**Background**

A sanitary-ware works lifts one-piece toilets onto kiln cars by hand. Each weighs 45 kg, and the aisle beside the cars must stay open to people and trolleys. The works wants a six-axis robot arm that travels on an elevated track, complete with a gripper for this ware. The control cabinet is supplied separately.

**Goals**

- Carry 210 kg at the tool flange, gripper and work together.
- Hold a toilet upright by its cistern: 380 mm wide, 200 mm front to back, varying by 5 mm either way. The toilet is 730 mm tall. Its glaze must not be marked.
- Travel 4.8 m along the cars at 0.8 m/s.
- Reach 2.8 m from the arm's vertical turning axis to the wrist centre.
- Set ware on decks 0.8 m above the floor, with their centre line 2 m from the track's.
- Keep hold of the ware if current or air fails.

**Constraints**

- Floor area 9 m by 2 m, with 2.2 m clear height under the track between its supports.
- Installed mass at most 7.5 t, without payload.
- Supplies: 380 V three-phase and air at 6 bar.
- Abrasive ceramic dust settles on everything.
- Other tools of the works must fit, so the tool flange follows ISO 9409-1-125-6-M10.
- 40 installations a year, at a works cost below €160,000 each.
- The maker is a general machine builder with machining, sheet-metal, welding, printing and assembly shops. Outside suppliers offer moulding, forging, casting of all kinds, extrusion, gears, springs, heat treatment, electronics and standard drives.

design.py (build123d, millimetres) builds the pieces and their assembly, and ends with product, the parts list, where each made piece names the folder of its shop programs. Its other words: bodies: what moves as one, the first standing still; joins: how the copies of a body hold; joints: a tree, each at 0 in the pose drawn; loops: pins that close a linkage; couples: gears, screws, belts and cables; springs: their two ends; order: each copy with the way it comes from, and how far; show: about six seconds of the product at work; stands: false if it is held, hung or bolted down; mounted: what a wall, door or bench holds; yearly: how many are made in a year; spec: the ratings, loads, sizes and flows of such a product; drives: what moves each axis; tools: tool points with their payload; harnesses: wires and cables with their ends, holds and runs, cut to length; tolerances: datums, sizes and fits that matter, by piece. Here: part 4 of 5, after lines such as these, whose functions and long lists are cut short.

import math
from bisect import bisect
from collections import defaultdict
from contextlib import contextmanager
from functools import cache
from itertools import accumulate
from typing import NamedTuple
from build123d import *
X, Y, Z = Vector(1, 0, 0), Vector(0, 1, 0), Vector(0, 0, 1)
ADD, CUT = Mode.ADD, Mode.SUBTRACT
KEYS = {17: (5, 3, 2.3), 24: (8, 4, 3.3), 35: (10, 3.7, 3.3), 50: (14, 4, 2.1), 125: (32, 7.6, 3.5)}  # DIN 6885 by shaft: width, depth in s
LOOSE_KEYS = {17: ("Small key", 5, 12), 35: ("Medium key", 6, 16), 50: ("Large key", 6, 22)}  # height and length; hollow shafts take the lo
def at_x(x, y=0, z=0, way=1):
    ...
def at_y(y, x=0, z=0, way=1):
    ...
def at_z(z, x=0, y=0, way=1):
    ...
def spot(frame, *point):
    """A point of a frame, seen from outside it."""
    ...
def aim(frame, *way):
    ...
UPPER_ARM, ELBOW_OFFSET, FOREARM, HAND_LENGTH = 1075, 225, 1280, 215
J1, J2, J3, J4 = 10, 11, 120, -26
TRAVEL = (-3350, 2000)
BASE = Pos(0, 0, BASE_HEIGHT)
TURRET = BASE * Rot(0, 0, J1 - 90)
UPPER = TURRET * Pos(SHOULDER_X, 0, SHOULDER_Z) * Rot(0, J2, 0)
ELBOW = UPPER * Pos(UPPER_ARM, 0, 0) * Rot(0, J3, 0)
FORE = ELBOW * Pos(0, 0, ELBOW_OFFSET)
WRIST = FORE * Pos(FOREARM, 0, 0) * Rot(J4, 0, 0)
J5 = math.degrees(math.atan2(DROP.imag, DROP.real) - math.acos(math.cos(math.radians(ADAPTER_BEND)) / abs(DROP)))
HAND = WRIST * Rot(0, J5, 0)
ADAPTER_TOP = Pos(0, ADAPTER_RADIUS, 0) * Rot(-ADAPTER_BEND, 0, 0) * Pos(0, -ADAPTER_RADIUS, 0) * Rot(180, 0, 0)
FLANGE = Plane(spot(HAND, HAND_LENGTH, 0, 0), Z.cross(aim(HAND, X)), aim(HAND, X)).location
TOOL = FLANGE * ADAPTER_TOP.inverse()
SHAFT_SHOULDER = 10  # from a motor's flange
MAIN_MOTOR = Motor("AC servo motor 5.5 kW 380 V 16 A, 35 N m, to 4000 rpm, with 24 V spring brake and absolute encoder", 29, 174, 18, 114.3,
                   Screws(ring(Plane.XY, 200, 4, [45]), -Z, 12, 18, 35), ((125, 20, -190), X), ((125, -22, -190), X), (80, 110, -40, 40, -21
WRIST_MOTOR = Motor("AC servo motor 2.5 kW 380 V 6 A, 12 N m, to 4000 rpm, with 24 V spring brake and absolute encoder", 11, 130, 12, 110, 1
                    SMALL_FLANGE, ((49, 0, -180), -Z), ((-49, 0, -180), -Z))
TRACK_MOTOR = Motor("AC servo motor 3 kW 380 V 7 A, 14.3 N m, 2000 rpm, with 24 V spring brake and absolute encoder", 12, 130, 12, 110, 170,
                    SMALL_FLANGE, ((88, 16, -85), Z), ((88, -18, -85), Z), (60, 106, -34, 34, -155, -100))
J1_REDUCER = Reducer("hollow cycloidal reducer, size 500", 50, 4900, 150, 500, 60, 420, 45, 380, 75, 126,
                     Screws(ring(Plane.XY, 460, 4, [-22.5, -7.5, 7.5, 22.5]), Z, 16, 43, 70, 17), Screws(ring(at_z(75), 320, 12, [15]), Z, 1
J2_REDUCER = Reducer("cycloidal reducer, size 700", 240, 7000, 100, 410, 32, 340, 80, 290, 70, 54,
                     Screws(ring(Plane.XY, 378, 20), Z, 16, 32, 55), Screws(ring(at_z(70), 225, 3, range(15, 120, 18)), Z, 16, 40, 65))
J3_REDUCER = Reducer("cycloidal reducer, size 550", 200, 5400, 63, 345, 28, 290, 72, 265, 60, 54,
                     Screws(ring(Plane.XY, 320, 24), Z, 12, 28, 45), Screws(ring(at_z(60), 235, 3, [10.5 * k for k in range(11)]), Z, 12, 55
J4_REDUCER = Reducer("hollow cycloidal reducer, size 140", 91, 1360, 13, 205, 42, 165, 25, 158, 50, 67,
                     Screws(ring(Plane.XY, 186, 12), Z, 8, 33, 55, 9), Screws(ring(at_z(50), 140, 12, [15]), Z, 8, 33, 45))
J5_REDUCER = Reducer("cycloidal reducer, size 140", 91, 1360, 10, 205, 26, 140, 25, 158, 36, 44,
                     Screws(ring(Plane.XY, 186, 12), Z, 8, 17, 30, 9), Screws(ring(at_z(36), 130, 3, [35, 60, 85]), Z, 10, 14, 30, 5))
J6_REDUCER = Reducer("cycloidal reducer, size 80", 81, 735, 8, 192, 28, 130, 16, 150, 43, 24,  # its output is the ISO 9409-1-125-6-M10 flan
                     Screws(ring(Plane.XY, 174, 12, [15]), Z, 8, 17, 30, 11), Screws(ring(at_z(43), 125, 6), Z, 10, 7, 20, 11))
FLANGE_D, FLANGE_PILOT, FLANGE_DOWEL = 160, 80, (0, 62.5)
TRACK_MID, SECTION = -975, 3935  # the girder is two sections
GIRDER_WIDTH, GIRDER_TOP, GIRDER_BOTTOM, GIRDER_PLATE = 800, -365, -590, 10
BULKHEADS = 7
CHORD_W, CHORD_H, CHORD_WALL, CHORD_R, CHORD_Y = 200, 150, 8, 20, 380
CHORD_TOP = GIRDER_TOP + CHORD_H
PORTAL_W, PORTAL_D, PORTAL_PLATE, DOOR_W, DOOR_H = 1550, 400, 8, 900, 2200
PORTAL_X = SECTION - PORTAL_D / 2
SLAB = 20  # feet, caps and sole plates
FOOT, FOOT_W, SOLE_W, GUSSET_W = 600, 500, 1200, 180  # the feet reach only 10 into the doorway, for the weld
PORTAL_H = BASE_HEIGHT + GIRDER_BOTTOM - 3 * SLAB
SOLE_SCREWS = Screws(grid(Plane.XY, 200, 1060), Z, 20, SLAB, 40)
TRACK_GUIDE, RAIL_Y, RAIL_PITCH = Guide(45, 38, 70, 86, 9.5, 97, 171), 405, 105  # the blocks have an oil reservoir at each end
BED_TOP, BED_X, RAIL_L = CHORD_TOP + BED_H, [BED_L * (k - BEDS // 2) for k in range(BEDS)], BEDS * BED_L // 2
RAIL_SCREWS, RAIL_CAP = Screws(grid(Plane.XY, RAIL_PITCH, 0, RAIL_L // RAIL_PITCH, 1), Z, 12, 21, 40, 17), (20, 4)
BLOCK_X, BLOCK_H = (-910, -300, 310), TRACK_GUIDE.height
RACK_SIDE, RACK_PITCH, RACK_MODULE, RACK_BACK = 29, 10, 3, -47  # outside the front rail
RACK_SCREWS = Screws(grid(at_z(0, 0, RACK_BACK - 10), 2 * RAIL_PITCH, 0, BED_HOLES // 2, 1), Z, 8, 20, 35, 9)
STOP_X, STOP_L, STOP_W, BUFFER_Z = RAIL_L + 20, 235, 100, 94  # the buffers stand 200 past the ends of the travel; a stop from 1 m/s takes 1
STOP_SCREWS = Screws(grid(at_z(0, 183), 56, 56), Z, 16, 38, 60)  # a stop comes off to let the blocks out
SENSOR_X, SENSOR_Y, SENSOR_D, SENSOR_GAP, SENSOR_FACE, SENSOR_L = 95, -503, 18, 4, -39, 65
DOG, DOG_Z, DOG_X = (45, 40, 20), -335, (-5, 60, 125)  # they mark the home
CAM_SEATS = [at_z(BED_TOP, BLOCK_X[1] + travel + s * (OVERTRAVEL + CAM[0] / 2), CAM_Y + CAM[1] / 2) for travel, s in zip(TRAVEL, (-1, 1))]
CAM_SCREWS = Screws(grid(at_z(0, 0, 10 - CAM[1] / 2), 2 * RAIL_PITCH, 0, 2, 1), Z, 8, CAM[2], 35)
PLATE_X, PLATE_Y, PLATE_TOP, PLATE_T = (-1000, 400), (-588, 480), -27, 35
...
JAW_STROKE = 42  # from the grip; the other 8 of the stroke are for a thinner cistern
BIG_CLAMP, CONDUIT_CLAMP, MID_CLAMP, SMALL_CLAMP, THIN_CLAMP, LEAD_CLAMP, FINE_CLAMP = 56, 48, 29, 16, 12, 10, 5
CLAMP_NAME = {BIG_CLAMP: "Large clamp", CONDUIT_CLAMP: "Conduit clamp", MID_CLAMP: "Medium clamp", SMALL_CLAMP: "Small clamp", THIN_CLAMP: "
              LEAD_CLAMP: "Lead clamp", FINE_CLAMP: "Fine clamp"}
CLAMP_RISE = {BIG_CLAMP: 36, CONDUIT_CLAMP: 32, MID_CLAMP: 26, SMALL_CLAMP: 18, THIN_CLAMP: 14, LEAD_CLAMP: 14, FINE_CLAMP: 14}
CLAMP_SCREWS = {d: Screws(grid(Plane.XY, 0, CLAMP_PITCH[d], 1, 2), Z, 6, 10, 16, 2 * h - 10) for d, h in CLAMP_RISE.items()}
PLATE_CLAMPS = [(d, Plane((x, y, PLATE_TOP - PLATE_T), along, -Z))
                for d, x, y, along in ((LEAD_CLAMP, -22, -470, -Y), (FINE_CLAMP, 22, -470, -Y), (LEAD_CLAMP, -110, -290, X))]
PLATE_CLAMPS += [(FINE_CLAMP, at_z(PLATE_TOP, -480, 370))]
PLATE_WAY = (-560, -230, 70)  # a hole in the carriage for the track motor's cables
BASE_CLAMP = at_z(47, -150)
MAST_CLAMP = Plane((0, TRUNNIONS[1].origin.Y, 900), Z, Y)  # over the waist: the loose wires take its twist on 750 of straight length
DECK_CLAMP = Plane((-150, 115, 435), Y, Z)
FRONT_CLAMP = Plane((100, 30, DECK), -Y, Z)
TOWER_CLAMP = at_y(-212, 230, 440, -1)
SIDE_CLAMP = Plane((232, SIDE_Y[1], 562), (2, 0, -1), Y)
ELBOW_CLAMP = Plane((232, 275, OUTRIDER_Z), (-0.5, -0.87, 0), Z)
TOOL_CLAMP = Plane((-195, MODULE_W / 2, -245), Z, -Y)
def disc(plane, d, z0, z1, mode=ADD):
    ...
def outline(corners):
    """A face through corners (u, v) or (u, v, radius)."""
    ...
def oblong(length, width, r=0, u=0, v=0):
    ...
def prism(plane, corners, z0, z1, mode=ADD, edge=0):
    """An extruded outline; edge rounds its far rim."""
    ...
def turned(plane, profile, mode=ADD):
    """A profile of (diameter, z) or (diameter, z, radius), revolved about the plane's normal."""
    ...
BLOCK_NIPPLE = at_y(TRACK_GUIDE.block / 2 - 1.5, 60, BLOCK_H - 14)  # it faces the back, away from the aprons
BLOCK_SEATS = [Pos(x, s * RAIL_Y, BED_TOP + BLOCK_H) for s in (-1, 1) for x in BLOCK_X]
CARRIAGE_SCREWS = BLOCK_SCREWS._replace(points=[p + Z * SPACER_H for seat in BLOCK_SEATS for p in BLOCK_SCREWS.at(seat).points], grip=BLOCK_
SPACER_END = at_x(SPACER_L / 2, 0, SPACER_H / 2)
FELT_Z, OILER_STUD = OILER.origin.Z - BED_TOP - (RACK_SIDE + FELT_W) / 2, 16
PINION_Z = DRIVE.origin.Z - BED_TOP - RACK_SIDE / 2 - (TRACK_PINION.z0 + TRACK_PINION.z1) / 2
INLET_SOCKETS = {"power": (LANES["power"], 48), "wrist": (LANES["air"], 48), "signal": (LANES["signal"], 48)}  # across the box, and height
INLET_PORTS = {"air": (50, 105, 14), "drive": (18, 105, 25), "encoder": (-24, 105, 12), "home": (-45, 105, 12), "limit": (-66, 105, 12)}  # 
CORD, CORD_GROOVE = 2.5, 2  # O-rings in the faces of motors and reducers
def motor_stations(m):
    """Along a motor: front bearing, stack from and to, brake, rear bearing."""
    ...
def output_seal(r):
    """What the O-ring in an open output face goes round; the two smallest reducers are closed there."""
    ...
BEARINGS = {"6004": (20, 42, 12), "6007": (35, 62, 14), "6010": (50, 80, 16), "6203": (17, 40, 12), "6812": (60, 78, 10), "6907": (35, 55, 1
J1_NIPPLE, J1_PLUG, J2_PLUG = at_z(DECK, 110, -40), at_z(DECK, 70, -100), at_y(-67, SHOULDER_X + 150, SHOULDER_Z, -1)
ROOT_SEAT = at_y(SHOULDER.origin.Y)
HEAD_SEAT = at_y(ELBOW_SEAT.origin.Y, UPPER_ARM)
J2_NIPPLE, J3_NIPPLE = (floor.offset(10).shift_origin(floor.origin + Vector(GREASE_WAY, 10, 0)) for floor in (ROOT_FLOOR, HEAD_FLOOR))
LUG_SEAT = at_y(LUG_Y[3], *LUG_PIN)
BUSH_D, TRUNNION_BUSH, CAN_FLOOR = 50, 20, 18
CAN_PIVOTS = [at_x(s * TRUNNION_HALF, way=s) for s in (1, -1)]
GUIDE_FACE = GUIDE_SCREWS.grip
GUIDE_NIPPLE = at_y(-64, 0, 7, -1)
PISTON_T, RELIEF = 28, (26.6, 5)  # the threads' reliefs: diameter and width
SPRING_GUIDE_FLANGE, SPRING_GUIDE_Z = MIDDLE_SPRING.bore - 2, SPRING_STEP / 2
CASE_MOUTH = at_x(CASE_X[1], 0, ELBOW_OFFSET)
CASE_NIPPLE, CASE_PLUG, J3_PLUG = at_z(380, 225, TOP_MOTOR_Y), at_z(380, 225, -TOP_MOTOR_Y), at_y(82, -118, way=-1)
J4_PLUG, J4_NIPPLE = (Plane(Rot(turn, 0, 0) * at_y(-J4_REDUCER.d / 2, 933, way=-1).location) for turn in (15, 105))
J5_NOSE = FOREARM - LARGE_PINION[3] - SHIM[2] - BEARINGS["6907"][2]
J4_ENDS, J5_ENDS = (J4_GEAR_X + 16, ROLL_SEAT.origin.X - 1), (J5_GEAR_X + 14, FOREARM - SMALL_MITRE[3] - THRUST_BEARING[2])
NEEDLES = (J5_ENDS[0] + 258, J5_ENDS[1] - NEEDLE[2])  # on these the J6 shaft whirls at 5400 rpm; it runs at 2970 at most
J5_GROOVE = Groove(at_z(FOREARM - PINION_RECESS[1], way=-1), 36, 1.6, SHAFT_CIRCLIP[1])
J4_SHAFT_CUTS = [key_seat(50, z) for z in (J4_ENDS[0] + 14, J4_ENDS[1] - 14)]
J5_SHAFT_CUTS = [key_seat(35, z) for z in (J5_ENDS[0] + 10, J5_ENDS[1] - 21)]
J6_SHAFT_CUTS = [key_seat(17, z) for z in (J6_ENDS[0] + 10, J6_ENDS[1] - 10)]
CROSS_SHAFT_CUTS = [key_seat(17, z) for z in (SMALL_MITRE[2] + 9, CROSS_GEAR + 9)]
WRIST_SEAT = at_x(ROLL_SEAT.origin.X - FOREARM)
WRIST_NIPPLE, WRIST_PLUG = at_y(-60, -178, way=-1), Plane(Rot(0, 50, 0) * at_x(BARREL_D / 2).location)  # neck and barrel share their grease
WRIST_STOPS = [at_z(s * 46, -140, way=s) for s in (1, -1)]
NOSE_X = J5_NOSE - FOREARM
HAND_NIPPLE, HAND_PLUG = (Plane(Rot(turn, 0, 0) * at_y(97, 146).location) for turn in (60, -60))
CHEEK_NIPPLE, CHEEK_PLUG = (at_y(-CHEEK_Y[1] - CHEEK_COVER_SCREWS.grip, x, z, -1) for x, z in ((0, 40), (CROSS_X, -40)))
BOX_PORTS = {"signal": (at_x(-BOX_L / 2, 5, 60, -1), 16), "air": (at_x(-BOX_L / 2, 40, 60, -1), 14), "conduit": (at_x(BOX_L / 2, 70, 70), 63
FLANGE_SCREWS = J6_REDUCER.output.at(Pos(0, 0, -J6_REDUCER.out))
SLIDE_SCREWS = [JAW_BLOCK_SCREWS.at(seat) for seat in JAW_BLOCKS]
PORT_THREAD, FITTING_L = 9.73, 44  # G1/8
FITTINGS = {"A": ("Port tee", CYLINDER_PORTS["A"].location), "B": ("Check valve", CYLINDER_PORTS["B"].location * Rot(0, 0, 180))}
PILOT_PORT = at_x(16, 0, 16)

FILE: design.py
def make_port_fitting():
    """The tee or the check valve in a cylinder's port: the hose goes into its end, the pilot hose into its side."""
    with BuildPart() as part:
        turned(Plane.XY, [(0, -6), (PORT_THREAD, -6), (PORT_THREAD, 0), (14, 0), (14, FITTING_L), (0, FITTING_L)])
        disc(PILOT_PORT, 9, -16, 0)
    return part.part


PAN = [(PAN_BOTTOM, 330, -480, 90), (-1080, 326, -480, 100), (-960, 335, -505, 130), (-870, 375, -560, 170), (RIM_Z - 35, 404, -590, 195)]  # height, width, front, its radius


def make_toilet():
    def level(z, width, front, r, back=CISTERN_D / 2 - 2):
        return at_z(z) * outline([(-width / 2, front, r), (width / 2, front, r), (width / 2 - 14, back, 30), (14 - width / 2, back, 30)])

    with BuildPart() as part:
        loft([level(*row) for row in PAN])
        extrude(level(*PAN[-1]), 35)
        fillet(part.faces().sort_by(Axis.Z)[-1].edges(), 14)
        prism(Plane.XY, oblong(CISTERN_W, CISTERN_D + 0.4, 35), RIM_Z - 20, CISTERN_TOP, edge=6)  # it sinks 0.2 into each pad
        prism(at_z(CISTERN_TOP - 42), oblong(CISTERN_W + 2, CISTERN_D + 2), -3, 0, CUT)  # the seam under the lid
        prism(at_z(CISTERN_TOP - 42), oblong(CISTERN_W - 6, CISTERN_D - 6, 32), -3, 0)
        prism(Plane.XY, oblong(CISTERN_W - 28, CISTERN_D - 28, 24), RIM_Z, CISTERN_TOP, CUT)
        loft([at_z(z, 0, -350) * outline(oblong(w, 1.3 * w, 0.48 * w)) for z, w in ((RIM_Z + 1, 300), (-880, 260), (-1000, 110))], mode=CUT)
        prism(Plane.XY, oblong(270, 510, 80, v=-190), PAN_BOTTOM, -1020, CUT)
        prism(Plane.XY, oblong(270, 210, 40, v=-40), -1030, RIM_Z - 40, CUT)
    return part.part


# ---------------------------------------------------------------- Assembly; each call places a copy and adds its step to the order

PLACES, BODIES = defaultdict(list), defaultdict(list)
JOINS, JOINTS, COUPLES, DRIVES, ORDER = [], [], [], [], []
BENCHES, AXES = [ORDER], {}


def placed(place):
    return place.location if isinstance(place, Plane) else place


def listed(vector):
    return [round(v, 6) for v in vector]


class Link(NamedTuple):
    """A body, and the frame in which places and moves are given. Moves lead from a piece's place outward."""
    body: str
    frame: Location

    def at(self, place):
        return Link(self.body, self.frame * placed(place))

    def point(self, *p):
        return listed(spot(self.frame, *p))

    def way(self, *v):
        return listed(aim(self.frame, *v))

    def add(self, name, place=Pos()):
        PLACES[name].append(self.frame * placed(place))
        BODIES[self.body].append(f"{name}-{len(PLACES[name])}")
        return BODIES[self.body][-1]

    def step(self, names, *moves):
        path = [listed(aim(self.frame, move) * move.length) for move in moves]
        BENCHES[-1].append({"put": names, **({"path": path} if path[1:] else {"from": self.way(moves[0]), "travel": round(moves[0].length)})})

    def put(self, name, place, *moves, **joins):
        copy = self.add(name, place)
        self.step([copy], *moves)
        JOINS.extend([copy, other, kind] for kind, others in joins.items() for other in ([others] if isinstance(others, str) else others))
        return copy

    def screw(self, *patterns):
        for s in patterns:
            self.step([self.add(f"Screw M{s.m}x{s.length}", Plane(p, z_dir=s.way)) for p in s.seats()], s.way * (s.length + s.sink + 2))

    def screw_from_outside(self, s, lift=0):
        """The screws of a flange behind a wider part: each comes in from the side."""
        for p in s.seats():
            self.put(f"Screw M{s.m}x{s.length}", Plane(p, z_dir=s.way), s.way * (s.length + s.sink + 2 + lift), (p - s.way * p.dot(s.way)) * 1.5)

    @contextmanager
    def group(self, name, *moves):
        BENCHES.append([])
        yield
        BENCHES[-2].append({"group": name, "steps": BENCHES.pop()})
        self.step(["@" + name], *moves)

    def joint(self, name, link, at, axis, kind="hinge", **more):
        AXES[name] = aim(link.frame, axis)
        JOINTS.append({"name": name, "type": kind, "on": self.body, "moves": link.body, "at": link.point(at), "axis": link.way(axis), **more})
        return link

    def spindle(self, name, frame, z, drive, ratio, between, **more):
        """A body that turns about its frame's z, with a bearing at z, and follows another joint."""
        COUPLES.append({"follows": name, "drive": drive, "ratio": ratio, "between": between, **more})
        return self.joint(name, Link(name, frame), Z * z, Z)


def meshed(driver, teeth, frame, own_teeth, pitch_point):
    """Turns a gear's frame until its teeth stand in the gaps of the driver's. Gives that frame, and its turns for one of the driver."""
    point = spot(frame, pitch_point)
    a, b = spot(driver.inverse(), point), Vector(pitch_point)
    sense = math.copysign(1, aim(driver, Z.cross(a)).dot(aim(frame, Z.cross(b))))
    turn = math.degrees(math.atan2(b.Y, b.X) - sense * (math.atan2(a.Y, a.X) * teeth - math.pi) / own_teeth)
    return frame * Rot(0, 0, turn % (360 / own_teeth)), sense * teeth / own_teeth


def spur_mesh(driver, g, frame, own):
    toward = spot(frame.inverse(), driver.position)
    return meshed(driver, g.teeth, frame, own.teeth, toward * (own.teeth / (g.teeth + own.teeth)))


def mitre_mesh(driver, frame, mitre):
    return meshed(driver, mitre[0], frame, mitre[0], Z + aim(frame.inverse(), aim(driver, Z)))


def fit_o_ring(link, d, z, travel=150):
    link.put(f"O-ring {round(d + 3)}", Pos(0, 0, z * CORD_GROOVE / 2), Z * (-travel * z))


def fit_motor(axis, kind, case, rotor, rating, cages=(), **more):
    """Puts a motor and lists it as an axis's drive."""
    front, _, _, _, rear = motor_stations(MOTORS[kind])
    fixed = [case.add(f"{kind} motor {part}") for part in ("case", "stator", "brake", "encoder")]
    races = [Link(link.body, case.frame).add(f"{kind} motor bearing", Pos(0, 0, z)) for link, z in zip([*cages, case, case], (front, rear))]
    moving = rotor.add(f"{kind} motor rotor")
    case.step([*fixed, *races, moving], Z * -100)
    DRIVES.append({"joint": axis, "by": [fixed[0], moving], **dict(zip(("rated", "peak", "speed"), rating)), "brake": True, **more})
    return moving


def fit_reducer(axis, case, carrier, shaft):
    """Puts a reducer with its O-rings; the frames of case and carrier lie on its seat."""
    parts = [case.add(f"{axis} reducer case"), carrier.add(f"{axis} reducer carrier"), shaft.add(f"{axis} reducer input")]
    case.step(parts, Z * 100)
    fit_o_ring(case, REDUCERS[axis].spigot, 1)
    if d := output_seal(REDUCERS[axis]):
        fit_o_ring(carrier.at(at_z(REDUCERS[axis].out)), d, -1, 20)


def reducer_input(axis, on, name, frame, z, sense=1):
    ratio = sense * REDUCERS[axis].ratio * round(aim(frame, Z).dot(AXES[axis]))
    return on.spindle(name, frame, z, axis, ratio, [f"{axis} reducer input-1", f"{axis} reducer carrier-1"], unit=True)


def fit_bearing(number, shaft, z, housing, *moves, on, cage=None):
    rings = [Link(link.body, shaft.frame).add(f"Bearing {number} {part}", Pos(0, 0, z)) for link, part in zip((shaft, cage or housing, housing), RINGS)]
    shaft.step(rings, *moves)
    JOINS.append([rings[0], on, "press"])
    return rings


def fit_key(shaft, seat, *moves):
    name = next(name for d, (name, _, _) in LOOSE_KEYS.items() if KEYS[d][0] == seat.width)
    return shaft.put(name, seat.plane, X * 8, *moves)


def fit_clamp(link, d, place):
    clamp = link.at(place)
    clamp.put(CLAMP_NAME[d], Pos(), Z * 100)
    clamp.screw(CLAMP_SCREWS[d])


def fit_feedthrough(wall, name, d, t):
    wall.put(name, Pos(), Z * 20)
    wall.put(f"Lock nut M{d}", Pos(0, 0, -t) * FLIP, Z * -20)


def screw_in(link, name, plane, travel=30):
    link.at(plane).put(name, Pos(), Z * travel)


def fit_grease(link, nipples=(), plugs=()):
    for name, planes in (("Grease nipple", nipples), ("Grease plug", plugs)):
        for plane in planes:
            screw_in(link, name, plane, 12)


MOTORS = {"Main": MAIN_MOTOR, "Wrist": WRIST_MOTOR, "Track": TRACK_MOTOR}
REDUCERS = {"J1": J1_REDUCER, "J2": J2_REDUCER, "J3": J3_REDUCER, "J4": J4_REDUCER, "J5": J5_REDUCER, "J6": J6_REDUCER}
SPEEDS = {"J1": 105, "J2": 100, "J3": 110, "J4": 140, "J5": 140, "J6": 220}
# The reducers' torques, which the motors give at 85% efficiency. The balancer adds 5100 N m at J2 when the arm is level.
# J2 works hardest 40 degrees up with the full payload: 7060 N m, of the 7140 that its motor gives.
RATINGS = {axis: (r.rated, 2.5 * r.rated, SPEEDS[axis]) for axis, r in REDUCERS.items()}
RINGS = ("inner ring", "balls", "outer ring")
FLIP = Rot(180, 0, 0)


def swing(low, high, pose):
    return [round(low - pose, 1), round(high - pose, 1)]


track = Link("track", BASE)
carriage = track.joint("E1", Link("carriage", BASE), Vector(BLOCK_X[1], -RAIL_Y, BED_TOP + TRACK_GUIDE.rail / 2), X, "slide", range=list(TRAVEL))
turret = carriage.joint("J1", Link("turret", TURRET), WAIST.origin, Z, range=swing(-185, 185, J1))
upper = turret.joint("J2", Link("upper arm", UPPER), ROOT_SEAT.origin, Y, range=swing(-120, 80, J2))
elbow = upper.joint("J3", Link("elbow", ELBOW), ELBOW_SEAT.origin, Y, range=swing(-90, 170, J3))
fore = Link("elbow", FORE)
# These are the bare wrist's ranges. With this tool the controller must keep J5 20 degrees off its ends, where the gripper can strike
# the forearm or its box; J4 and J6 at their ends together bend the conduit too hard for daily work
wrist = elbow.joint("J4", Link("wrist", WRIST), WRIST_SEAT.origin, X, range=swing(-360, 360, J4))
hand = wrist.joint("J5", Link("hand", HAND), BEND_SEAT.origin, Y, range=swing(-125, 125, J5))
flange = hand.joint("J6", Link("tool", FLANGE), Z * -J6_REDUCER.out, Z, range=[-360, 360])
tool = Link("tool", TOOL)
jaw = tool.joint("grip", Link("jaw", TOOL), JAW_BLOCKS[0].offset(JAW_GUIDE.rail / 2).origin, Y, "slide", range=[0, JAW_STROKE])
CHAIN_RUNS = {"lower": track.at(CHAIN_ENDS[0]), "upper": carriage.at(CHAIN_ENDS[1])}


def build_portal(portal):
    feet = [portal.put("Portal foot", Pos(0, s * ((DOOR_W + FOOT_W) / 2 - 10), -SLAB), Z * 50) for s in (-1, 1)]
    face = portal.put("Portal face", at_x(-PORTAL_D / 2), Z * 50, weld=feet)
    walls = [portal.put("Portal side", at_y(s * PORTAL_W / 2, 0, PORTAL_H / 2, -s), X * 50, weld=[face, foot]) for s, foot in zip((-1, 1), feet)]
    walls += [portal.put("Portal jamb", at_y(s * DOOR_W / 2, 0, DOOR_H / 2, s), X * 50, weld=[face, foot]) for s, foot in zip((-1, 1), feet)]
    walls += [portal.put("Portal lintel", Pos(0, 0, DOOR_H), X * PORTAL_D, weld=[face, *walls[2:]])]
    back = portal.put("Portal face", at_x(PORTAL_D / 2 - PORTAL_PLATE), X * 150, weld=feet + walls)
    portal.put("Portal cap", Pos(0, 0, PORTAL_H), Z * 50, weld=[face, back, *walls[:2]])


def build_girder(girder):
    up, halves = Z * 250, (-SECTION / 2, SECTION / 2)
    floors = [girder.put("Girder flange", Pos(x, 0, GIRDER_BOTTOM), up) for x in halves]
    middle = (GIRDER_TOP + GIRDER_BOTTOM) / 2
    webs = [[girder.put("Girder web", at_y(s * GIRDER_WIDTH / 2, x, middle, -s), up, weld=floor) for s in (-1, 1)] for x, floor in zip(halves, floors)]
    for k in range(BULKHEADS):
        x = k * (2 * SECTION - GIRDER_PLATE) / (BULKHEADS - 1) - SECTION
        girder.put("Bulkhead", at_x(x, 0, middle), up, weld=[floors[x > 0], *webs[x > 0]])
    roofs = [girder.put("Girder flange", Pos(x, 0, GIRDER_TOP - GIRDER_PLATE), up, weld=pair) for x, pair in zip(halves, webs)]
    chords = [[girder.put("Chord", Pos(x, s * CHORD_Y, GIRDER_TOP + CHORD_H / 2), up, weld=roof) for x, roof in zip(halves, roofs)] for s in (-1, 1)]
    JOINS.extend([*pair, "weld"] for pair in (floors, roofs, *zip(*webs), *chords))
    for side, (left, right) in zip(RAIL_SIDES, chords):
        for x in BED_X:
            girder.put("Rail bed", Pos(x, 0, 0) * side, up, weld=[left] * (x <= 0) + [right] * (x >= 0))
    for i, end in enumerate((Rot(0, 0, 180), Pos())):
        sole = girder.put("Sole plate", end * Pos(PORTAL_X, 0, GIRDER_BOTTOM - SLAB), -up, weld=floors[i])
        for j, s in enumerate((-1, 1)):
            sense = 2 * i - 1
            girder.put("Stop pad", Pos(0, s * RAIL_Y, 0) * end * Pos(STOP_X + STOP_L / 2, 0, CHORD_TOP), up, weld=chords[j][i])
            for x in (SLAB - PORTAL_D, PORTAL_D - SLAB):
                place = Plane((sense * PORTAL_X + x / 2 - s * SLAB / 2, s * GIRDER_WIDTH / 2, GIRDER_BOTTOM), Y * s, X * s)
                girder.put("Gusset", place, Y * (250 * s), weld=[sole, webs[i][j]])
    for x in DOG_X:
        track.put("Switch dog", Pos(x, -CHORD_Y - (CHORD_W + DOG[1]) / 2, DOG_Z), Y * -50, weld=chords[0][x > TRACK_MID])
    track.put("Earth boss", EARTH_BOSS, up, weld=track.put("Chain tray", Pos(), up, weld=roofs[0]))


RAIL_SIDES = [Rot(0, 0, turn) * Pos(0, -RAIL_Y, BED_TOP) for turn in (0, 180)]


def build_track():
    girder = track.at(Pos(TRACK_MID, 0, 0))
    for s in (-1, 1):
        build_portal(Link("track", Pos(TRACK_MID + s * PORTAL_X, 0, SLAB)))
    with track.group("girder", Z * 100):
        build_girder(girder)
    girder.screw(*[SOLE_SCREWS.at(Pos(s * PORTAL_X, 0, GIRDER_BOTTOM - SLAB)) for s in (-1, 1)])
    for bed in (girder.at(Pos(s * RAIL_L / 2, 0, 0) * side) for side in RAIL_SIDES for s in (-1, 1)):
        copy = bed.put("Rail", Pos(), Z * 80)
        bed.screw(RAIL_SCREWS)
        bed.step(caps := [bed.add("Rail cap", Pos(p)) for p in RAIL_SCREWS.seats(RAIL_SCREWS.sink)], Z * 10)
        JOINS.extend([cap, copy, "press"] for cap in caps)
    for seat in BLOCK_SEATS:  # the blocks run on at the rails' right end
        runner = carriage.at(seat * Pos(0, 0, -BLOCK_H))
        runner.put("Guide block", Pos(), X * (TRACK_MID + RAIL_L + 90 - seat.position.X), Z * 100)
        fit_grease(runner, [BLOCK_NIPPLE])
    girder.put("Rack", RAIL_SIDES[0], Z * 80)
    girder.screw(*[RACK_SCREWS.at(Pos(x, 0, 0) * RAIL_SIDES[0]) for x in BED_X])
    for stop in (girder.at(Rot(0, 0, turn) * Pos(STOP_X, y, BED_TOP)) for turn in (0, 180) for y in (-RAIL_Y, RAIL_Y)):
        stop.put("End stop", Pos(), Z * 50)
        stop.screw(STOP_SCREWS)
        screw_in(stop, "Track buffer", at_x(0, 0, BUFFER_Z, -1), 45)
    for seat in CAM_SEATS:
        track.put("Limit cam", seat, Z * 50)
        track.screw(CAM_SCREWS.at(seat))
    track.put("Inlet box", INLET, Z * 100)
    track.screw(INLET_SCREWS.at(INLET), EARTH_SCREW.at(EARTH_BOSS * Pos(0, 0, EARTH_BOSS_SIZE[2])))


def rack_follower(name, plane, teeth, z, copy):
    """A pinion under the carriage, turned until its teeth stand in the rack's gaps."""
    ratio = -360 / (teeth * RACK_PITCH)
    turn = (plane.origin.X - TRACK_MID - RACK_PITCH / 2) % RACK_PITCH * ratio
    return carriage.spindle(name, carriage.at(plane).frame * Rot(0, 0, turn), z, "E1", ratio, [copy, "Rack-1"])


def build_carriage():
    drive = carriage.at(DRIVE)
    pinion = rack_follower("pinion", DRIVE, PINION_TEETH, 100, "Track pinion-1")
    felt = rack_follower("felt pinion", OILER, FELT_TEETH, FELT_Z + 4, "Felt pinion-1")
    rotor = carriage.spindle("E1 rotor", drive.frame, -10, "pinion", GEARBOX_RATIO, ["Gearbox sun-1", "Gearbox carrier-1"], unit=True)
    spacers = [seat * Rot(0, 0, 180 * (seat.position.X < BLOCK_X[1])) for seat in BLOCK_SEATS]
    carriage.step([carriage.add("Block spacer", seat) for seat in spacers], Z * 50)
    with carriage.group("carriage", Y * -10, Z * 300):
        carriage.put("Carriage plate", Pos(), Z * 50)
        with drive.group("gearbox", Z * -250):
            drive.step([drive.add("Gearbox case"), rotor.add("Gearbox sun"), pinion.add("Gearbox carrier")], Z * -50)
            pinion.put("Track pinion", Pos(0, 0, PINION_Z), Z * 60, press="Gearbox carrier-1")
        drive.screw(GEARBOX_SCREWS)
        JOINS.append([fit_motor("E1", "Track", drive, rotor, (2800, 8000, 1000)), "Gearbox sun-1", "press"])
        drive.screw(TRACK_MOTOR.screws)
        for d, seat in PLATE_CLAMPS:
            fit_clamp(carriage, d, seat)
        carriage.put("Plate grommet", at_z(PLATE_TOP, *PLATE_WAY[:2]), Z * 50, press="Carriage plate-1")
        carriage.step([carriage.add("Felt axle", OILER), felt.add("Felt pinion")], Z * -30)
    carriage.screw(CARRIAGE_SCREWS)
    for face in (carriage.at(seat).at(SPACER_END) for seat in spacers if seat.position.X != BLOCK_X[1]):
        face.put("Striker", Pos(), Z * 30)
        face.screw(STRIKER_SCREWS)
    carriage.put("Chain horn", Pos(), Z * 50)
    carriage.screw(HORN_SCREWS)
    track.step([link.add(f"Energy chain {run} run") for run, link in CHAIN_RUNS.items()], Z * 700)
    for link in CHAIN_RUNS.values():
        link.screw_from_outside(CHAIN_SCREWS, CHAIN_R)
    for pin in BASE_PINS:
        carriage.put("Base dowel", Pos(pin + Z * -60), Z * 50, press="Carriage plate-1")
    carriage.put("Riser", Pos(), Z * 300)


def fit_geared_motor(axis, kind, case, rotor, **more):
    with case.group(f"{axis} motor", Z * -130):
        shaft = fit_motor(axis, kind, case, rotor, RATINGS[axis], **more)
        fit_o_ring(case, MOTORS[kind].pilot, -1)
        if axis in ("J2", "J3"):
            JOINS.append([shaft, f"{axis} reducer input-1", "press"])
        else:
            rotor.put(f"{axis} pinion", Pos(0, 0, SHAFT_SHOULDER), Z * 80, press=shaft)
    case.screw(MOTORS[kind].screws)


def build_waist():
    seat, motor = turret.at(WAIST), turret.at(J1_MOTOR)
    gear_wheel = reducer_input("J1", turret, "J1 gear", seat.frame, -20, -1)
    frame, ratio = spur_mesh(seat.frame, J1_GEAR, motor.frame, J1_PINION)
    rotor = turret.spindle("J1 rotor", frame, -16, "J1 gear", ratio, ["J1 pinion-1", "J1 gear-1"])
    with carriage.group("waist", Z * 300):
        turret.put("Turret", Pos(), Z * 50)
        with carriage.group("J1 reducer", Z * -120):
            fit_reducer("J1", seat, carriage.at(WAIST), gear_wheel)
            gear_wheel.put("J1 gear", Pos(0, 0, WAIST.origin.Z - J1_GEAR_TOP), Z * -40, press="J1 reducer input-1")
        seat.screw(J1_REDUCER.case)
        carriage.put("Base", Pos(), Z * -50)
        carriage.screw(J1_REDUCER.output.at(WAIST))
        carriage.put("Cable pipe", Pos(), Z * -420, press="Base-1")
        carriage.put("Pipe grommet", at_z(PIPE_Z[0], way=-1), Z * -200, press="Cable pipe-1")
    carriage.screw_from_outside(BASE_BOLTS)
    carriage.put("Battery case", BATTERY, Y * 60)
    carriage.screw(BATTERY_SCREWS.at(BATTERY))
    carriage.screw_from_outside(EARTH_SCREW.at(BASE_EARTH))
    turret.put("Pipe seal", Pos(0, 0, DECK - 12), Z * 50, press="Turret-1")
    carriage.put("Pipe grommet", at_z(PIPE_Z[1]), Z * 40, press="Cable pipe-1")
    fit_geared_motor("J1", "Main", motor, rotor)
    fit_grease(turret, [J1_NIPPLE], [J1_PLUG, J2_PLUG])
    turret.put("Cable mast", Pos(), Y * -6, Z * 300)
    turret.screw(MAST_SCREWS)
    for d, place in ((MID_CLAMP, MAST_CLAMP), (MID_CLAMP, DECK_CLAMP), (BIG_CLAMP, SIDE_CLAMP), (SMALL_CLAMP, FRONT_CLAMP), (THIN_CLAMP, TOWER_CLAMP)):
        fit_clamp(turret, d, place)


def fit_main_drive(axis, link, seat, motor, sense):
    """The shoulder's or the elbow's reducer, with its motor in line."""
    seat, motor = link.at(seat), link.at(motor)
    rotor = reducer_input(axis, link, f"{axis} rotor", motor.frame, -16, sense)
    with seat.group(f"{axis} reducer", Z * 120):
        fit_reducer(axis, seat, upper.at(ROOT_SEAT if sense > 0 else HEAD_SEAT), rotor)
    seat.screw(REDUCERS[axis].case)
    fit_geared_motor(axis, "Main", motor, rotor)


def build_shoulder():
    fit_main_drive("J2", turret, SHOULDER, J2_MOTOR, 1)
    turret.step([turret.add("Shoulder stop", stop) for stop in J2_STOPS.values()], Y * 40)
    turret.screw(J2_STOP_SCREW)
    with upper.group("upper arm", Y * 300):
        upper.put("Upper arm", Pos(), Y * 50)
        for seat in ARM_DOG_SEATS:
            upper.put("Arm dog", seat, Y * -30)
            upper.screw(ARM_DOG_SCREWS.at(seat))
    upper.screw(J2_REDUCER.output.at(ROOT_SEAT))
    fit_grease(upper, [J2_NIPPLE, J3_NIPPLE])
    cover = upper.at(ARM_COVER)
    cover.put("Arm cover", Pos(), Z * 50)
    cover.screw(ARM_COVER_SCREWS)
    for place in SPOUTS:
        cover.put("Spout", place, Z * 50)
        cover.screw(SPOUT_SCREWS.at(place))


def build_balancer():
    can = turret.joint("balancer", Link("balancer", BALANCER), X * (TRUNNION_HALF - 10), X)
    rod = can.joint("balancer rod", Link("balancer rod", BALANCER * Pos(0, 0, PISTON_Z)), Z * (CAN_Z[1] - PISTON_Z), Z, "slide", range=ROD_TRAVEL)
    lid, end, eye = can.at(at_z(CAN_Z[1])), can.at(at_z(CAN_Z[0], way=-1)), rod.at(Plane((0, 0, ROD_L + EYE_L), Z, X))
    guide = lid.at(at_z(LID_T))
    with turret.group("balancer", Z * 400):
        can.put("Balancer can", Pos(), Z * 50)
        for seat in CAN_PIVOTS:
            can.at(seat).put("Trunnion bush", Pos(0, 0, -TRUNNION_BUSH), Z * 30, press="Balancer can-1")
        with can.group("spring plate", Z * 950):
            rod.put("Spring plate", at_z(-CUP_DEPTH), Z * 170, press=rod.put("Rod cup", Pos(), Z * 50))
            rod.put("Spring guide", at_z(SPRING_GUIDE_Z - CUP_DEPTH), Z * 170, press="Spring plate-1")
        for name, foot in SPRING_FEET.items():
            can.put(name, Pos(0, 0, SPRING_BOTTOM + foot), Z * 950)
        with can.group("spring seat", Z * 320):
            seat = can.at(at_z(SPRING_TOP, way=-1))
            seat.put("Spring guide", at_z(SPRING_GUIDE_Z), Z * 20, press=seat.put("Spring seat", Pos(), Z * 20))
        lid.put("Balancer lid", Pos(), Z * 50)
        lid.screw(LID_SCREWS)
        guide.put("Rod guide", Pos(), Z * 150)
        guide.screw(GUIDE_SCREWS)
        guide.put("Rod wiper", at_z(GUIDE_FACE, way=-1), Z * 20, press="Rod guide-1")
        fit_grease(guide, [GUIDE_NIPPLE])
        with can.group("balancer rod", Z * 900):
            rod.put("Balancer rod", Pos(), Z * 50)
            eye.put("Rod eye", Pos(), X * 70)
            eye.put("Lock pin", Pos(LOCK_DEPTH - EYE_L, 0, -LOCK_PIN[2] / 2), Z * 60, press=["Rod eye-1", "Balancer rod-1"])
            eye.put("Eye bush", Pos(0, 0, -25), Z * 60, press="Rod eye-1")
        rod.put("Rod nut", Pos(0, 0, -PISTON_T) * FLIP, Z * -450)
        end.put("Balancer cap", Pos(), Z * 20)
        end.screw(END_CAP_SCREWS)
    for name, seat in (*[("Trunnion pin", turret.at(place)) for place in TRUNNIONS], ("Lug pin", upper.at(LUG_SEAT))):
        seat.put(name, Pos(), Z * 160)
        seat.screw(PIN_SCREWS)


def fit_cross_shaft(shaft, housing, cage=None):
    """Gives the copies that slide in as one, the shaft first."""
    with shaft.group(shaft.body, Z * 110):
        parts = [shaft.put("Cross shaft", Pos(), Z * 50)]
        for z, way, balls in zip(CROSS_BEARINGS, (-60, 60), (cage, None)):
            parts += fit_bearing("6004", shaft, z, housing, Z * way, cage=balls, on=parts[0])
        parts += [fit_key(shaft, seat) for seat in CROSS_SHAFT_CUTS]
    return parts


def fit_cross_circlip(shaft, housing, casting):
    Link(housing.body, shaft.frame).put("Circlip", Pos(0, 0, CROSS_BEARINGS[1] + 12.05), Z * 40, snap=casting)


FROM_NOSE = FLIP * Pos(0, 0, -FOREARM)


def wrist_train():
    """The shafts between the wrist's motors and its reducers."""
    nose, cheek, mitres = WRIST * placed(at_x(0, way=-1)), ["Cheek gear-1", "Cheek gear-2"], ["Small mitre pinion-1", "Small mitre wheel-1"]
    j5_input = reducer_input("J5", wrist, "J5 input", WRIST * placed(at_y(0)), BEND_SEAT.origin.Y)
    frame, ratio = mitre_mesh(j5_input.frame, nose, LARGE_MITRE)
    j5_shaft = wrist.spindle("J5 shaft", frame * FROM_NOSE, J5_NOSE + 3, "J5 input", -ratio, ["Large mitre pinion-1", "Large mitre wheel-1"])
    j4_shaft = reducer_input("J4", elbow, "J4 shaft", j5_shaft.frame, J4_BEARING_X + 8)
    j6_input = reducer_input("J6", hand, "J6 input", HAND * placed(at_x(CROSS_X)), J6_SEAT)
    frame, ratio = mitre_mesh(j6_input.frame, HAND * placed(at_y(0, CROSS_X, way=-1)), SMALL_MITRE)
    outer = hand.spindle("outer cross shaft", frame, CROSS_BEARINGS[0] + 6, "J6 input", ratio, ["Small mitre pinion-2", "Small mitre wheel-2"])
    frame, ratio = spur_mesh(outer.frame, CHEEK_GEAR, WRIST * placed(at_y(0, way=-1)), CHEEK_GEAR)
    cage = wrist.spindle("cross shaft balls", frame, CROSS_BEARINGS[0] + 6, "J5", -1, cheek)
    inner = cage.spindle("inner cross shaft", frame, CROSS_BEARINGS[0] + 6, "outer cross shaft", ratio, cheek)
    frame, ratio = mitre_mesh(inner.frame, nose, SMALL_MITRE)
    j6_cage = j5_shaft.spindle("J6 shaft balls", frame * FROM_NOSE, J5_GEAR_X + 6, "cross shaft balls", J5_REDUCER.ratio - ratio, mitres)
    j6_shaft = j6_cage.spindle("J6 shaft", frame * FROM_NOSE, J5_GEAR_X + 6, "inner cross shaft", -ratio, mitres)
    return j4_shaft, j5_shaft, j5_input, j6_cage, j6_shaft, cage, inner, outer, j6_input


j4_shaft, j5_shaft, j5_input, j6_cage, j6_shaft, cross_cage, inner_cross, outer_cross, j6_input = wrist_train()

def build_wrist():
    """The wrist unit, with the J5 and J6 shafts that run back through the forearm."""
    bend, twist = wrist.at(BEND_SEAT), hand.at(FLANGE_SEAT)
    wrist.put("Wrist housing", Pos(), X * 50)
    with wrist.group("J5 shaft", X * 1120):
        j5_shaft.put("J5 shaft", Pos(), Z * 50)
        fit_bearing("6907", j5_shaft, J5_NOSE, wrist, Z * 50, on="J5 shaft-1")
        for z, way in zip(NEEDLES, (-280, 20)):
            j5_shaft.put("Needle bearing", Pos(0, 0, z), Z * way, press="J5 shaft-1")
        j5_shaft.put("Shim pack", Pos(0, 0, FOREARM - LARGE_PINION[3] - SHIM[2]), Z * 50)
        fit_key(j5_shaft, J5_SHAFT_CUTS[1])
    wrist.put("Nose circlip", at_x(NOSE_X + BEARINGS["6907"][2] + 0.05), X * 200, snap="Wrist housing-1")
    j5_shaft.put("Large mitre pinion", FROM_NOSE.inverse(), Z * 45, aim(j5_shaft.frame.inverse(), AXES["J5"]) * 160, press="J5 shaft-1")
    j5_shaft.put("Shaft circlip", Pos(J5_GROOVE.plane.origin), Z * 170, snap="J5 shaft-1")
    cross = fit_cross_shaft(inner_cross, wrist, cross_cage)
    cross.append(inner_cross.put("Small mitre wheel", Pos(), Z * -140, press=cross[0]))
    with wrist.group("J6 shaft", X * 1160):
        j6_shaft.put("J6 shaft", Pos(), Z * 50)
        j6_shaft.put("Thrust bearing", Pos(0, 0, J5_ENDS[1]), Z * 30)
        fit_key(j6_shaft, J6_SHAFT_CUTS[1])
        j6_shaft.put("Small mitre pinion", FROM_NOSE.inverse(), Z * 30, press="J6 shaft-1")
    BENCHES[-1][-1]["aside"] = dict.fromkeys(cross, listed(AXES["J5"] * -12))  # the cross shaft is drawn back while the pinion passes its wheel
    fit_cross_circlip(inner_cross, wrist, "Wrist housing-1")
    wrist.put("Barrel cap", at_x(BARREL_CAP_X), X * 60, press="Wrist housing-1")
    with bend.group("J5 reducer", Z * 80):
        fit_reducer("J5", bend, hand.at(BEND_SEAT), j5_input)
        j5_input.put("Large mitre wheel", Pos(), Z * -40, press="J5 reducer input-1")
    bend.screw(J5_REDUCER.case)
    fit_grease(wrist, [WRIST_NIPPLE], [WRIST_PLUG.offset(-0.5)])
    with hand.group("hand", Y * -250):
        hand.put("Hand housing", Pos(), X * 50)
        shaft = fit_cross_shaft(outer_cross, hand)[0]
        fit_cross_circlip(outer_cross, hand, "Hand housing-1")
        outer_cross.put("Small mitre pinion", Pos(), Z * -24, aim(outer_cross.frame.inverse(), AXES["J6"]) * 120, press=shaft)
        with twist.group("J6 reducer", Z * 80):
            fit_reducer("J6", twist, flange.at(Pos(0, 0, -J6_REDUCER.out)), j6_input)
            j6_input.put("Small mitre wheel", Pos(), Z * -30, press="J6 reducer input-1")
        twist.screw(J6_REDUCER.case)
    fit_bearing("6812", wrist.at(at_y(0, way=-1)), PIVOT_Y, hand, Z * 60, on="Wrist housing-1")
    hand.put("Cheek seal", at_y(-CROSS_END + 1), Y * -60, press="Hand housing-1")
    hand.put("Yoke", Pos(), Y * 30)
    hand.screw(J5_REDUCER.output.at(BEND_SEAT), YOKE_SCREWS)
    for p in YOKE_DOWELS:
        hand.put("Yoke dowel", Plane(p, z_dir=Y).offset(-YOKE_DOWEL[1] / 2), Y * 45, press=["Hand housing-1", "Yoke-1"])
    for k, link in enumerate((inner_cross, outer_cross), 1):
        link.put("Cheek gear", Pos(0, 0, CROSS_GEAR), Z * 30, press=f"Cross shaft-{k}")
    hand.put("Cheek gasket", Pos(), Y * -20)
    hand.put("Cheek cover", Pos(), Y * -20)
    hand.screw(CHEEK_COVER_SCREWS)
    fit_grease(hand, [HAND_NIPPLE, CHEEK_NIPPLE], [HAND_PLUG, CHEEK_PLUG])
    for seat in WRIST_STOPS:
        wrist.at(seat).put("Wrist stop", Pos(), Z * 20, glue="Wrist housing-1")


def build_forearm():
    roll = fore.at(ROLL_SEAT)
    with elbow.group("elbow", Y * -150):
        elbow.put("Elbow housing", Pos(), Y * -50)
        fit_main_drive("J3", elbow, ELBOW_SEAT, J3_MOTOR, -1)
        for stop in J3_STOPS.values():
            screw_in(elbow, "Elbow buffer", stop)
        fit_grease(elbow, [CASE_NIPPLE], [CASE_PLUG, J3_PLUG])
        elbow.put(f"O-ring {FOREARM_SPIGOT}", CASE_MOUTH.offset(-CORD_GROOVE / 2), X * 20)
    upper.screw(J3_REDUCER.output.at(HEAD_SEAT))
    with fore.group("forearm", X * 130):
        fore.put("Forearm", Pos(), X * 50)
        fit_bearing("6010", j4_shaft, J4_BEARING_X, elbow, Z * -30, on="J4 shaft-1")
        fore.put("Bearing retainer", RETAINER, X * -20)
        fore.screw(RETAINER_SCREWS.at(RETAINER))
        fit_grease(fore, [J4_NIPPLE], [J4_PLUG.offset(-0.5)])
        j4_shaft.put("J4 shaft", Pos(), Z * 700)
        fore.put("Roll seal", at_x(GREASE_WALL[1], way=-1), X * 60, press="Forearm-1")
        fit_key(j4_shaft, J4_SHAFT_CUTS[1], Z * 40)
        fit_key(j4_shaft, J4_SHAFT_CUTS[0])
        j4_shaft.put("J4 gear", Pos(0, 0, J4_GEAR_X), Z * -50, press="J4 shaft-1")
        with roll.group("J4 reducer", Z * 60):
            fit_reducer("J4", roll, wrist.at(WRIST_SEAT), j4_shaft.at(at_z(ROLL_SEAT.origin.X)))
        JOINS.append(["J4 reducer input-1", "J4 shaft-1", "press"])
        roll.screw(J4_REDUCER.case)
        with fore.group("wrist", X * 850):
            build_wrist()
        wrist.screw_from_outside(J4_REDUCER.output.at(WRIST_SEAT))
        fit_bearing("6007", j5_shaft, J4_GEAR_X, j4_shaft, Z * -80, on="J5 shaft-1")
        fit_key(j5_shaft, J5_SHAFT_CUTS[0])
        j5_shaft.put("J5 gear", Pos(0, 0, J5_GEAR_X), Z * -70, press="J5 shaft-1")
        fit_bearing("6203", j6_shaft, J5_GEAR_X, j5_shaft, Z * -50, cage=j6_cage, on="J6 shaft-1")
        fit_key(j6_shaft, J6_SHAFT_CUTS[0])
        j6_shaft.put("J6 gear", Pos(0, 0, J6_GEAR_X), Z * -30, press="J6 shaft-1")
    for p in FOREARM_SCREWS.points:
        fore.put("Large washer", Plane(p, z_dir=X).offset(FOREARM_FLANGE), X * 10, Vector(0, p.Y, p.Z) * 1.5)
    fore.screw_from_outside(FOREARM_SCREWS)
    for axis, seat, shaft, wheel, pinion, shares in (("J6", J6_MOTOR, j6_shaft, J6_GEAR, J6_PINION, {"J4": 1, "J5 shaft": -1 / J5_REDUCER.ratio}),
                                                     ("J5", J5_MOTOR, j5_shaft, J5_GEAR, J5_PINION, {"J4": 1}), ("J4", J4_MOTOR, j4_shaft, J4_GEAR, J4_PINION, {})):
        motor, pair = elbow.at(seat), [f"{axis} pinion-1", f"{axis} gear-1"]
        frame, ratio = spur_mesh(shaft.frame, wheel, motor.frame, pinion)
        stack = [elbow]
        for other, share in shares.items():
            stack.append(stack[-1].spindle(f"{axis} motor balls {len(stack)}", frame, -10, other, ratio * share, pair))
        rotor = stack[-1].spindle(f"{axis} rotor", frame, -10, shaft.body, ratio, pair)
        fit_geared_motor(axis, "Wrist", motor, rotor, cages=stack[1:], **({"with": "J4"} if shares else {}))
    elbow.put("Outrider", Pos(), Y * 30)
    elbow.screw(OUTRIDER_SCREWS)
    fit_clamp(elbow, BIG_CLAMP, ELBOW_CLAMP)


def build_box():
    box = fore.at(BOX)
    box.put("Box", Pos(), Z * 50)
    box.step([box.add("Washer", Pos(p + Z * BOX_WALL)) for p in BOX_SCREWS.points], Z * BOX_H)
    box.screw(BOX_SCREWS)
    for port, (plane, d) in BOX_PORTS.items():
        fit_feedthrough(box.at(plane), f"Box {port} fitting", d, BOX_WALL)
    for name, place, screws in (("Valve", VALVE, VALVE_SCREWS), ("IO board", IO_BOARD, IO_SCREWS)):
        box.put(name, place, Z * BOX_H)
        box.screw(screws.at(place))
    fore.put("Regulator", REGULATOR, Y * 100)
    fore.screw(REGULATOR_SCREWS.at(REGULATOR))


def build_tool():
    flange.put("Flange dowel", Pos(*FLANGE_DOWEL, -10), Z * 20, press="J6 reducer carrier-1")
    flange.put("Tool flange", Pos(), Z * 30)
    flange.screw(FLANGE_SCREWS)
    flange.put("Adapter", ADAPTER_TOP.inverse(), Z * 30)
    flange.screw(ADAPTER_SCREWS)
    tool.step([tool.add("Changer master"), tool.add("Changer plate")], Z * -30)
    tool.screw(CHANGER_SCREWS)
    tool.put("Spool", Pos(), Z * -20)
    tool.screw(SPOOL_SCREWS)
    tool.put("Palm", Pos(), Z * -20)
    tool.screw(PALM_SCREWS)
    for seat, block_seat in zip(JAW_RAILS, JAW_BLOCKS):
        tool.put("Jaw rail", seat, Z * -30)
        tool.screw(JAW_RAIL_SCREWS.at(seat))
        jaw.put("Jaw block", block_seat, Y * JAW_RAIL_L)
    with tool.group("fixed jaw", Z * -20):
        tool.put("Jaw bar", Pos(), Z * -20)
        tool.put("Jaw", Pos(), Y * -30)
        tool.screw(JAW_SCREWS, JAW_TIE_SCREWS)
    with tool.group("cylinder", Y * 10, Z * -100):
        tool.step([tool.add("Cylinder body"), jaw.add("Cylinder rod")], Z * -100)
        for name, place in FITTINGS.values():
            screw_in(tool, name, place)
    tool.screw(BAR_SCREWS, CYLINDER_SCREWS)
    jaw.put("Jaw slide", Pos(), Z * -60)
    jaw.screw(*SLIDE_SCREWS, ROD_SCREW)
    back = jaw.at(Rot(0, 0, 180))
    back.put("Back jaw", Pos(), Y * -30)
    back.screw(BACK_JAW_SCREWS)
    for side in (tool, back):
        side.put("Pad", Pos(), Y * 30, glue=side.put("Pad plate", Pos(), Y * 30))
        side.screw(PAD_SCREWS)
    tool.put("Conduit bracket", Pos(), Y * 100)
    tool.screw(HOLDER_SCREWS)
    fit_clamp(tool, CONDUIT_CLAMP, TOOL_CLAMP)


def fit_panel():
    with carriage.group("connector panel", X * -200):
        panel = carriage.put("Connector panel", Pos(), X * -20)
        carriage.put("Panel tongue", Pos(), X * 20, weld=panel)
        fit_clamp(carriage, MID_CLAMP, BASE_CLAMP)
        fit_feedthrough(carriage.at(PANEL_UNION), "Panel air socket", UNION_D, PANEL_T)
        for port, seat in PANEL_SOCKETS.items():
            carriage.put(f"Panel {port} socket", seat, X * -20)
            carriage.screw(SOCKET_SCREWS.at(seat))
        for p in JUNCTION_SCREWS.at(JUNCTION_BOARD).points:
            carriage.put("Standoff", Plane(p - X * STANDOFF, z_dir=X), X * -20, press=panel)
        carriage.put("Junction board", JUNCTION_BOARD, X * 30)
        carriage.screw(JUNCTION_SCREWS.at(JUNCTION_BOARD))
    carriage.screw(PANEL_SCREWS)


def fit_sensor(seat):
    seat.put("Track sensor", Pos(), Z * 50)
    seat.put("Sensor nut", Pos(), Z * 40)
    seat.put("Sensor nut", Pos(0, 0, -BRACKET_T) * FLIP, Z * -50)


def fit_covers():
    screw_in(carriage, "Lubricator", Plane(OILER.origin + Z * PLATE_T))
    carriage.put("Long apron", Pos(), Y * -150)
    with carriage.group("apron with sensor", Y * -150):
        carriage.put("Short apron", Pos(), Y * -50)
        carriage.put("Sensor bracket", Pos(), Y * 120)
        carriage.screw(BRACKET_SCREWS)
        fit_sensor(carriage.at(SENSOR_SEAT))
    carriage.put("Apron spacer", Plane(*APRON_END_SCREW.points, z_dir=X), Z * 40)
    carriage.put("Limit bracket", Pos(), Y * 50)
    carriage.screw(LONG_APRON_SCREWS, SHORT_APRON_SCREWS, APRON_END_SCREW, LIMIT_SCREWS)
    fit_sensor(carriage.at(LIMIT_SEAT))
    turret.put("Side cover", Pos(), Y * 60)
    with turret.group("hood", Y * -320):
        turret.put("Hood end", Pos(), Y * -20, weld=turret.put("Shoulder hood", Pos(), Y * -20))
    turret.screw(SIDE_SCREWS, *HOOD_SCREWS)
    with elbow.group("cowl", Z * 260):
        elbow.put("Cowl back", Pos(), X * -20, weld=elbow.put("Motor cowl", Pos(), Z * 20))
    elbow.screw(*COWL_SCREWS)
    lid = fore.at(BOX * Pos(0, 0, BOX_H))
    lid.step([lid.add("Box lid"), lid.add("Box window", Pos(0, 0, BOX_LID - BOX_WALL))], Z * 30)
    JOINS.append(["Box lid-1", "Box-1", "snap"])
    tool.put("Toilet", Pos(), Z * -150)


for build in (build_track, build_carriage, build_waist, build_shoulder, build_balancer, build_forearm, build_box, build_tool, fit_panel, fit_covers):
    build()


# ---------------------------------------------------------------- Wiring
# The controller's cabinet stands apart and plugs into the inlet box. Its stop buttons cut the amplifiers and drop the brakes.
# It holds the mains breaker and each rail's fuse; an amplifier trips on overload, or when its encoder reports a hot winding.
#   380 V three-phase, 16 A (J1 to J3), 6 A (J4 to J6) or 7 A (E1): one amplifier and one screened chain cable for each motor, then wires U, V, W, PE
#   24 V, 1 A for each brake: the cabinet's brake outputs, by wires BK+ and BK- in each motor's power plug
#   5 V, 0.7 A: the cabinet's encoder inputs, by the signal cable's two thick cores, the junction board and one screened cable for each encoder
#   6 V, under 1 mA: the battery case, by the junction board, for the arm's turn counts; the track's encoder has its cells in the cabinet
#   24 V, 0.5 A: the cabinet's robot I/O, by the I/O board, for the valve (RO1) and the cylinder's two switches (RI1, RI2)
#   24 V, 10 mA each: the cabinet's home input and its stop circuit, each by its sensor's cable; a cam under the limit sensor, or a broken lead, stops the drives
#   Earth: the inlet box's bar, by a wire to the girder's screw and one to the base's; each motor's PE earths its link
#   Screens: those of the chain's cables end on their plugs' metal hoods; the encoders' go on by the junction board's SCREEN to the cabinet's earth
#   Air, 6 bar: by the regulator and the valve. At rest the valve feeds B and the jaw shuts; RO1 feeds A, which opens the check valve
#     and the jaw. Without current or air the grip holds. The exhaust leaves the box through the tool's conduit.

ENCODER_NETS = {axis: [f"PRQ_{axis}", f"XPRQ_{axis}", "+5V", "0V", "+6V", "0V", "SCREEN"] for axis in REDUCERS}
TOOL_NETS, VALVE_NETS, SWITCH_NETS = ["+24V", "GND", "RO1", "RI1", "RI2", "GND"], ["+24F", "COIL"], ["+24F", "RI2", "GND", "RI1"]
PANEL_NETS = [net for nets in ENCODER_NETS.values() for net in nets[:2]] + ["+5V", "0V", *TOOL_NETS, "SCREEN", "SCREEN"]
CORES = ["white", "brown", "red", "black", "yellow", "blue", "screen"]
EARTH_WIRE = "10 mm2 flex green-yellow"
PHASES = {"U": "red", "V": "white", "PE": "green-yellow", "BK+": "brown", "BK-": "blue", "W": "black"}  # in the order of an M23 5+PE insert, whose third place is the earth
VALVE_PINS = (4, 3)  # EN 61076-2-104
HEAVY_PLUGS = {port: (f"heavy-duty {pins}", {"amps": amps, "mm2": mm2, "row": listed(Z)}) for port, pins, amps, mm2 in (("power", 21, 40, 6), ("wrist", 18, 16, 4), ("signal", 24, 10, 2.5))}
MOTOR_SEATS = {"E1": (carriage.at(DRIVE), "Track", 1), "J1": (turret.at(J1_MOTOR), "Main", 1), "J2": (turret.at(J2_MOTOR), "Main", 2), "J3": (elbow.at(J3_MOTOR), "Main", 3),
               "J4": (elbow.at(J4_MOTOR), "Wrist", 3), "J5": (elbow.at(J5_MOTOR), "Wrist", 2), "J6": (elbow.at(J6_MOTOR), "Wrist", 1)}


def end(link, copy, by, plane, z=0, **more):
    return {"on": copy, "by": by, "at": link.point(plane.offset(z).origin), "out": link.way(plane.z_dir), **more}


def fork(link, at, along, **more):
    return {"at": link.point(at), "along": link.way(along), **more}


def lug(link, copy):
    return end(link, copy, "ring M8", at_x(0, way=-1), row=link.way(Z))


def clamped(link, k, d, plane):
    return fork(link.at(plane), Z * CLAMP_RISE[d], X, by=f"{CLAMP_NAME[d]}-{k}")


def covered(cover, *way):
    return {"via": list(way), "cover": cover}


def via(link, *points):
    return [link.point(p) for p in points]


def motor_ends(*axes):
    return {f"{axis} {use}": end(link, f"{kind} motor case-{k}", plug, Plane(mouth, z_dir=out), keyed=f"coded insert for {axis}")
            for axis, (link, kind, k) in MOTOR_SEATS.items() if axis in axes
            for use, plug, (mouth, out) in (("power", "M23 6", MOTORS[kind].power), ("encoder", "M12 8", MOTORS[kind].signal))}


def cable(kind, a, b, nets, pins=range(1, 9)):
    return {"kind": kind, "from": a, "to": b, "cores": [[net, str(k), str(pin), colour, 0.15] for k, (net, pin, colour) in enumerate(zip(nets, pins, CORES), 1)]}


def hose(a, b, colour="blue"):
    return {"kind": f"{colour} PU hose 8x5", "d": 8, "from": a, "to": b}


def inlet(port, plug, **more):
    return end(track.at(INLET), "Inlet box-1", plug, at_x(-16, *(INLET_SOCKETS | INLET_PORTS)[port][:2], -1), keyed=f"coded for {port}", **more)


def trunk(port):
    """The two ends of a line from the inlet box to the base's panel."""
    plug, rating = HEAVY_PLUGS[port]
    return {f"{port} in": inlet(port, plug, **rating),
            f"{port} out": end(carriage, f"Panel {port} socket-1", plug, PANEL_SOCKETS[port], SOCKET_H, keyed=f"coded for {port}", **rating)}


def socket_back(port):
    plug, rating = HEAVY_PLUGS[port]
    return end(carriage, "Connector panel-1", plug, Plane(PANEL_SOCKETS[port].origin, z_dir=X), SOCKET_TAIL, drawn=f"Panel {port} socket-1", keyed=f"coded for {port}", **rating)


def lane(port, ends, runs, cables, holds=()):
    """One compartment of the chain, with what it carries."""
    brackets = {run: fork(link, (0, LANES[port], CHAIN_H / 2), X, by=f"Energy chain {run} run-1") for run, link in CHAIN_RUNS.items()}
    return {"name": f"Track {port}", "after": "@connector panel", "ends": ends, "holds": dict(holds, **brackets),
            "runs": [{"via": ["lower", CHAIN_LENGTH, "upper"], "chain": True, **({} if port == "power" else {"cover": "conduit 36"})}, *runs], "cables": cables}


def track_harnesses():
    motor, box, (x, y, _) = motor_ends("E1"), track.at(INLET), PLATE_WAY
    sensors = {name: end(carriage, f"Track sensor-{k}", "M12 4", seat, SENSOR_FACE + SENSOR_L) for k, (name, seat) in enumerate((("home", SENSOR_SEAT), ("limit", LIMIT_SEAT)), 1)}
    return [
        lane("power", trunk("power"), [["power in", 285, "lower"], ["upper", 565, "power out"]],
             [{"kind": "4x6 + 2x1 screened chain cable", "d": 16, "from": "power in", "to": "power out", "amps": 16}] * 3),
        lane("air", {**trunk("wrist"), "air in": inlet("air", "fitting"), "air out": end(carriage, "Panel air socket-1", "fitting", PANEL_UNION, 18),
                     "drive": inlet("drive", "M23 6"), "motor": motor["E1 power"],
                     "bar": end(box, "Inlet box-1", "lead", at_x(0, -6, 105, -1)), "base": lug(carriage.at(BASE_EARTH), "Base-1")},
             [["wrist in", 285, "lower"], ["air in", 360, "lower"], ["bar", 375, "lower"], ["drive", 295, "lower"],
              ["upper", 565, "wrist out"], ["upper", 625, "air out"], ["upper", 670, "base"],
              ["upper", 1200, *via(carriage, (-700, -140, 70), (x, y + 10, -45), (-430, -280, -147), (-130, -335, -107)), "under"],
              ["under", 490, *via(carriage, (-12, -590, -163), (-70, -680, -168), (-130, -630, -69)), "motor"]],
             [*[{"kind": "4x1.5 + 2x0.5 screened chain cable", "d": 11, "from": "wrist in", "to": "wrist out", "amps": 6}] * 3, hose("air in", "air out", "black"),
              {"kind": "6x1.5 screened robot cable", "from": "drive", "to": "motor", "amps": 7}],
             {"under": clamped(carriage, 1, *PLATE_CLAMPS[0])}) | {"wires": [["PE", "bar.1", "base.1", EARTH_WIRE]]},
        lane("signal", {**trunk("signal"), "encoder in": inlet("encoder", "M12 8"), "motor": motor["E1 encoder"], **{f"{name} in": inlet(name, "M12 4") for name in sensors}, **sensors},
             [["signal in", 285, "lower"], *([f"{name} in", 320, "lower"] for name in ("encoder", *sensors)), ["upper", 560, "signal out"],
              ["upper", 970, *via(carriage, (-700, -190, 85), (x, y - 10, -45), (-430, -265, -132)), "branch"], ["branch", 400, carriage.point(70, -410, -95), "home"], ["branch", 250, "under"],
              ["under", 450, *via(carriage, (25, -590, -153), (-30, -650, -138), (-95, -620, -49)), "motor"],
              ["upper", 900, *via(carriage, (-780, -150, 100), (-690, -40, -10), (-640, 270, -15)), "back"], ["back", 325, carriage.point(-340, 460, 40), "limit"]],
             [{"kind": "18x0.25 + 2x1.5 screened robot cable", "d": 10.5, "from": "signal in", "to": "signal out", "amps": 0.7},
              {"kind": "6x0.14 screened robot cable", "from": "encoder in", "to": "motor", "amps": 0.15},
              *({"kind": "3x0.25 robot cable", "from": f"{name} in", "to": name, "amps": 0.01} for name in sensors)],
             {"under": clamped(carriage, 1, *PLATE_CLAMPS[1]), "branch": clamped(carriage, 2, *PLATE_CLAMPS[2]), "back": clamped(carriage, 2, *PLATE_CLAMPS[3])}),
        {"name": "Girder earth", "after": "Inlet box-1", "runs": [["bar", 80, "girder"]], "wires": [["PE", "bar.1", "girder.1", EARTH_WIRE]],
         "ends": {"bar": end(box, "Inlet box-1", "lead", at_x(INLET_L, 0, 35)), "girder": lug(track.at(EARTH_BOSS * Pos(0, 0, EARTH_BOSS_SIZE[2])), "Earth boss-1")}}]


def base_harnesses():
    return [{"name": "Signal link", "after": "Junction board-1", "ends": {"socket": socket_back("signal"), "board": {"board": "Junction board-1", "ref": "J8"}},
             "runs": [covered("twisted", "socket", 75, "board")],
             "wires": [[net, f"socket.{k}", f"board.{k}", f"AWG24 {CORES[k % 6]}", 0.7 if net in ("+5V", "0V") else 0.1] for k, net in enumerate(PANEL_NETS, 1)]},
            {"name": "Battery", "after": "Battery case-1",
             "ends": {"case": end(carriage, "Battery case-1", "lead", Plane(BATTERY.origin, z_dir=-Y)), "board": {"board": "Junction board-1", "ref": "J9"}},
             "runs": [covered("twisted", "case", 580, *via(carriage, (-20, 250, 90), (-170, 120, 106), (-220, -50, 106)), "board")],
             "wires": [["BAT", "case.1", "board.1", "AWG22 red", 0.01], ["0V", "case.2", "board.2", "AWG22 black", 0.01]]}]
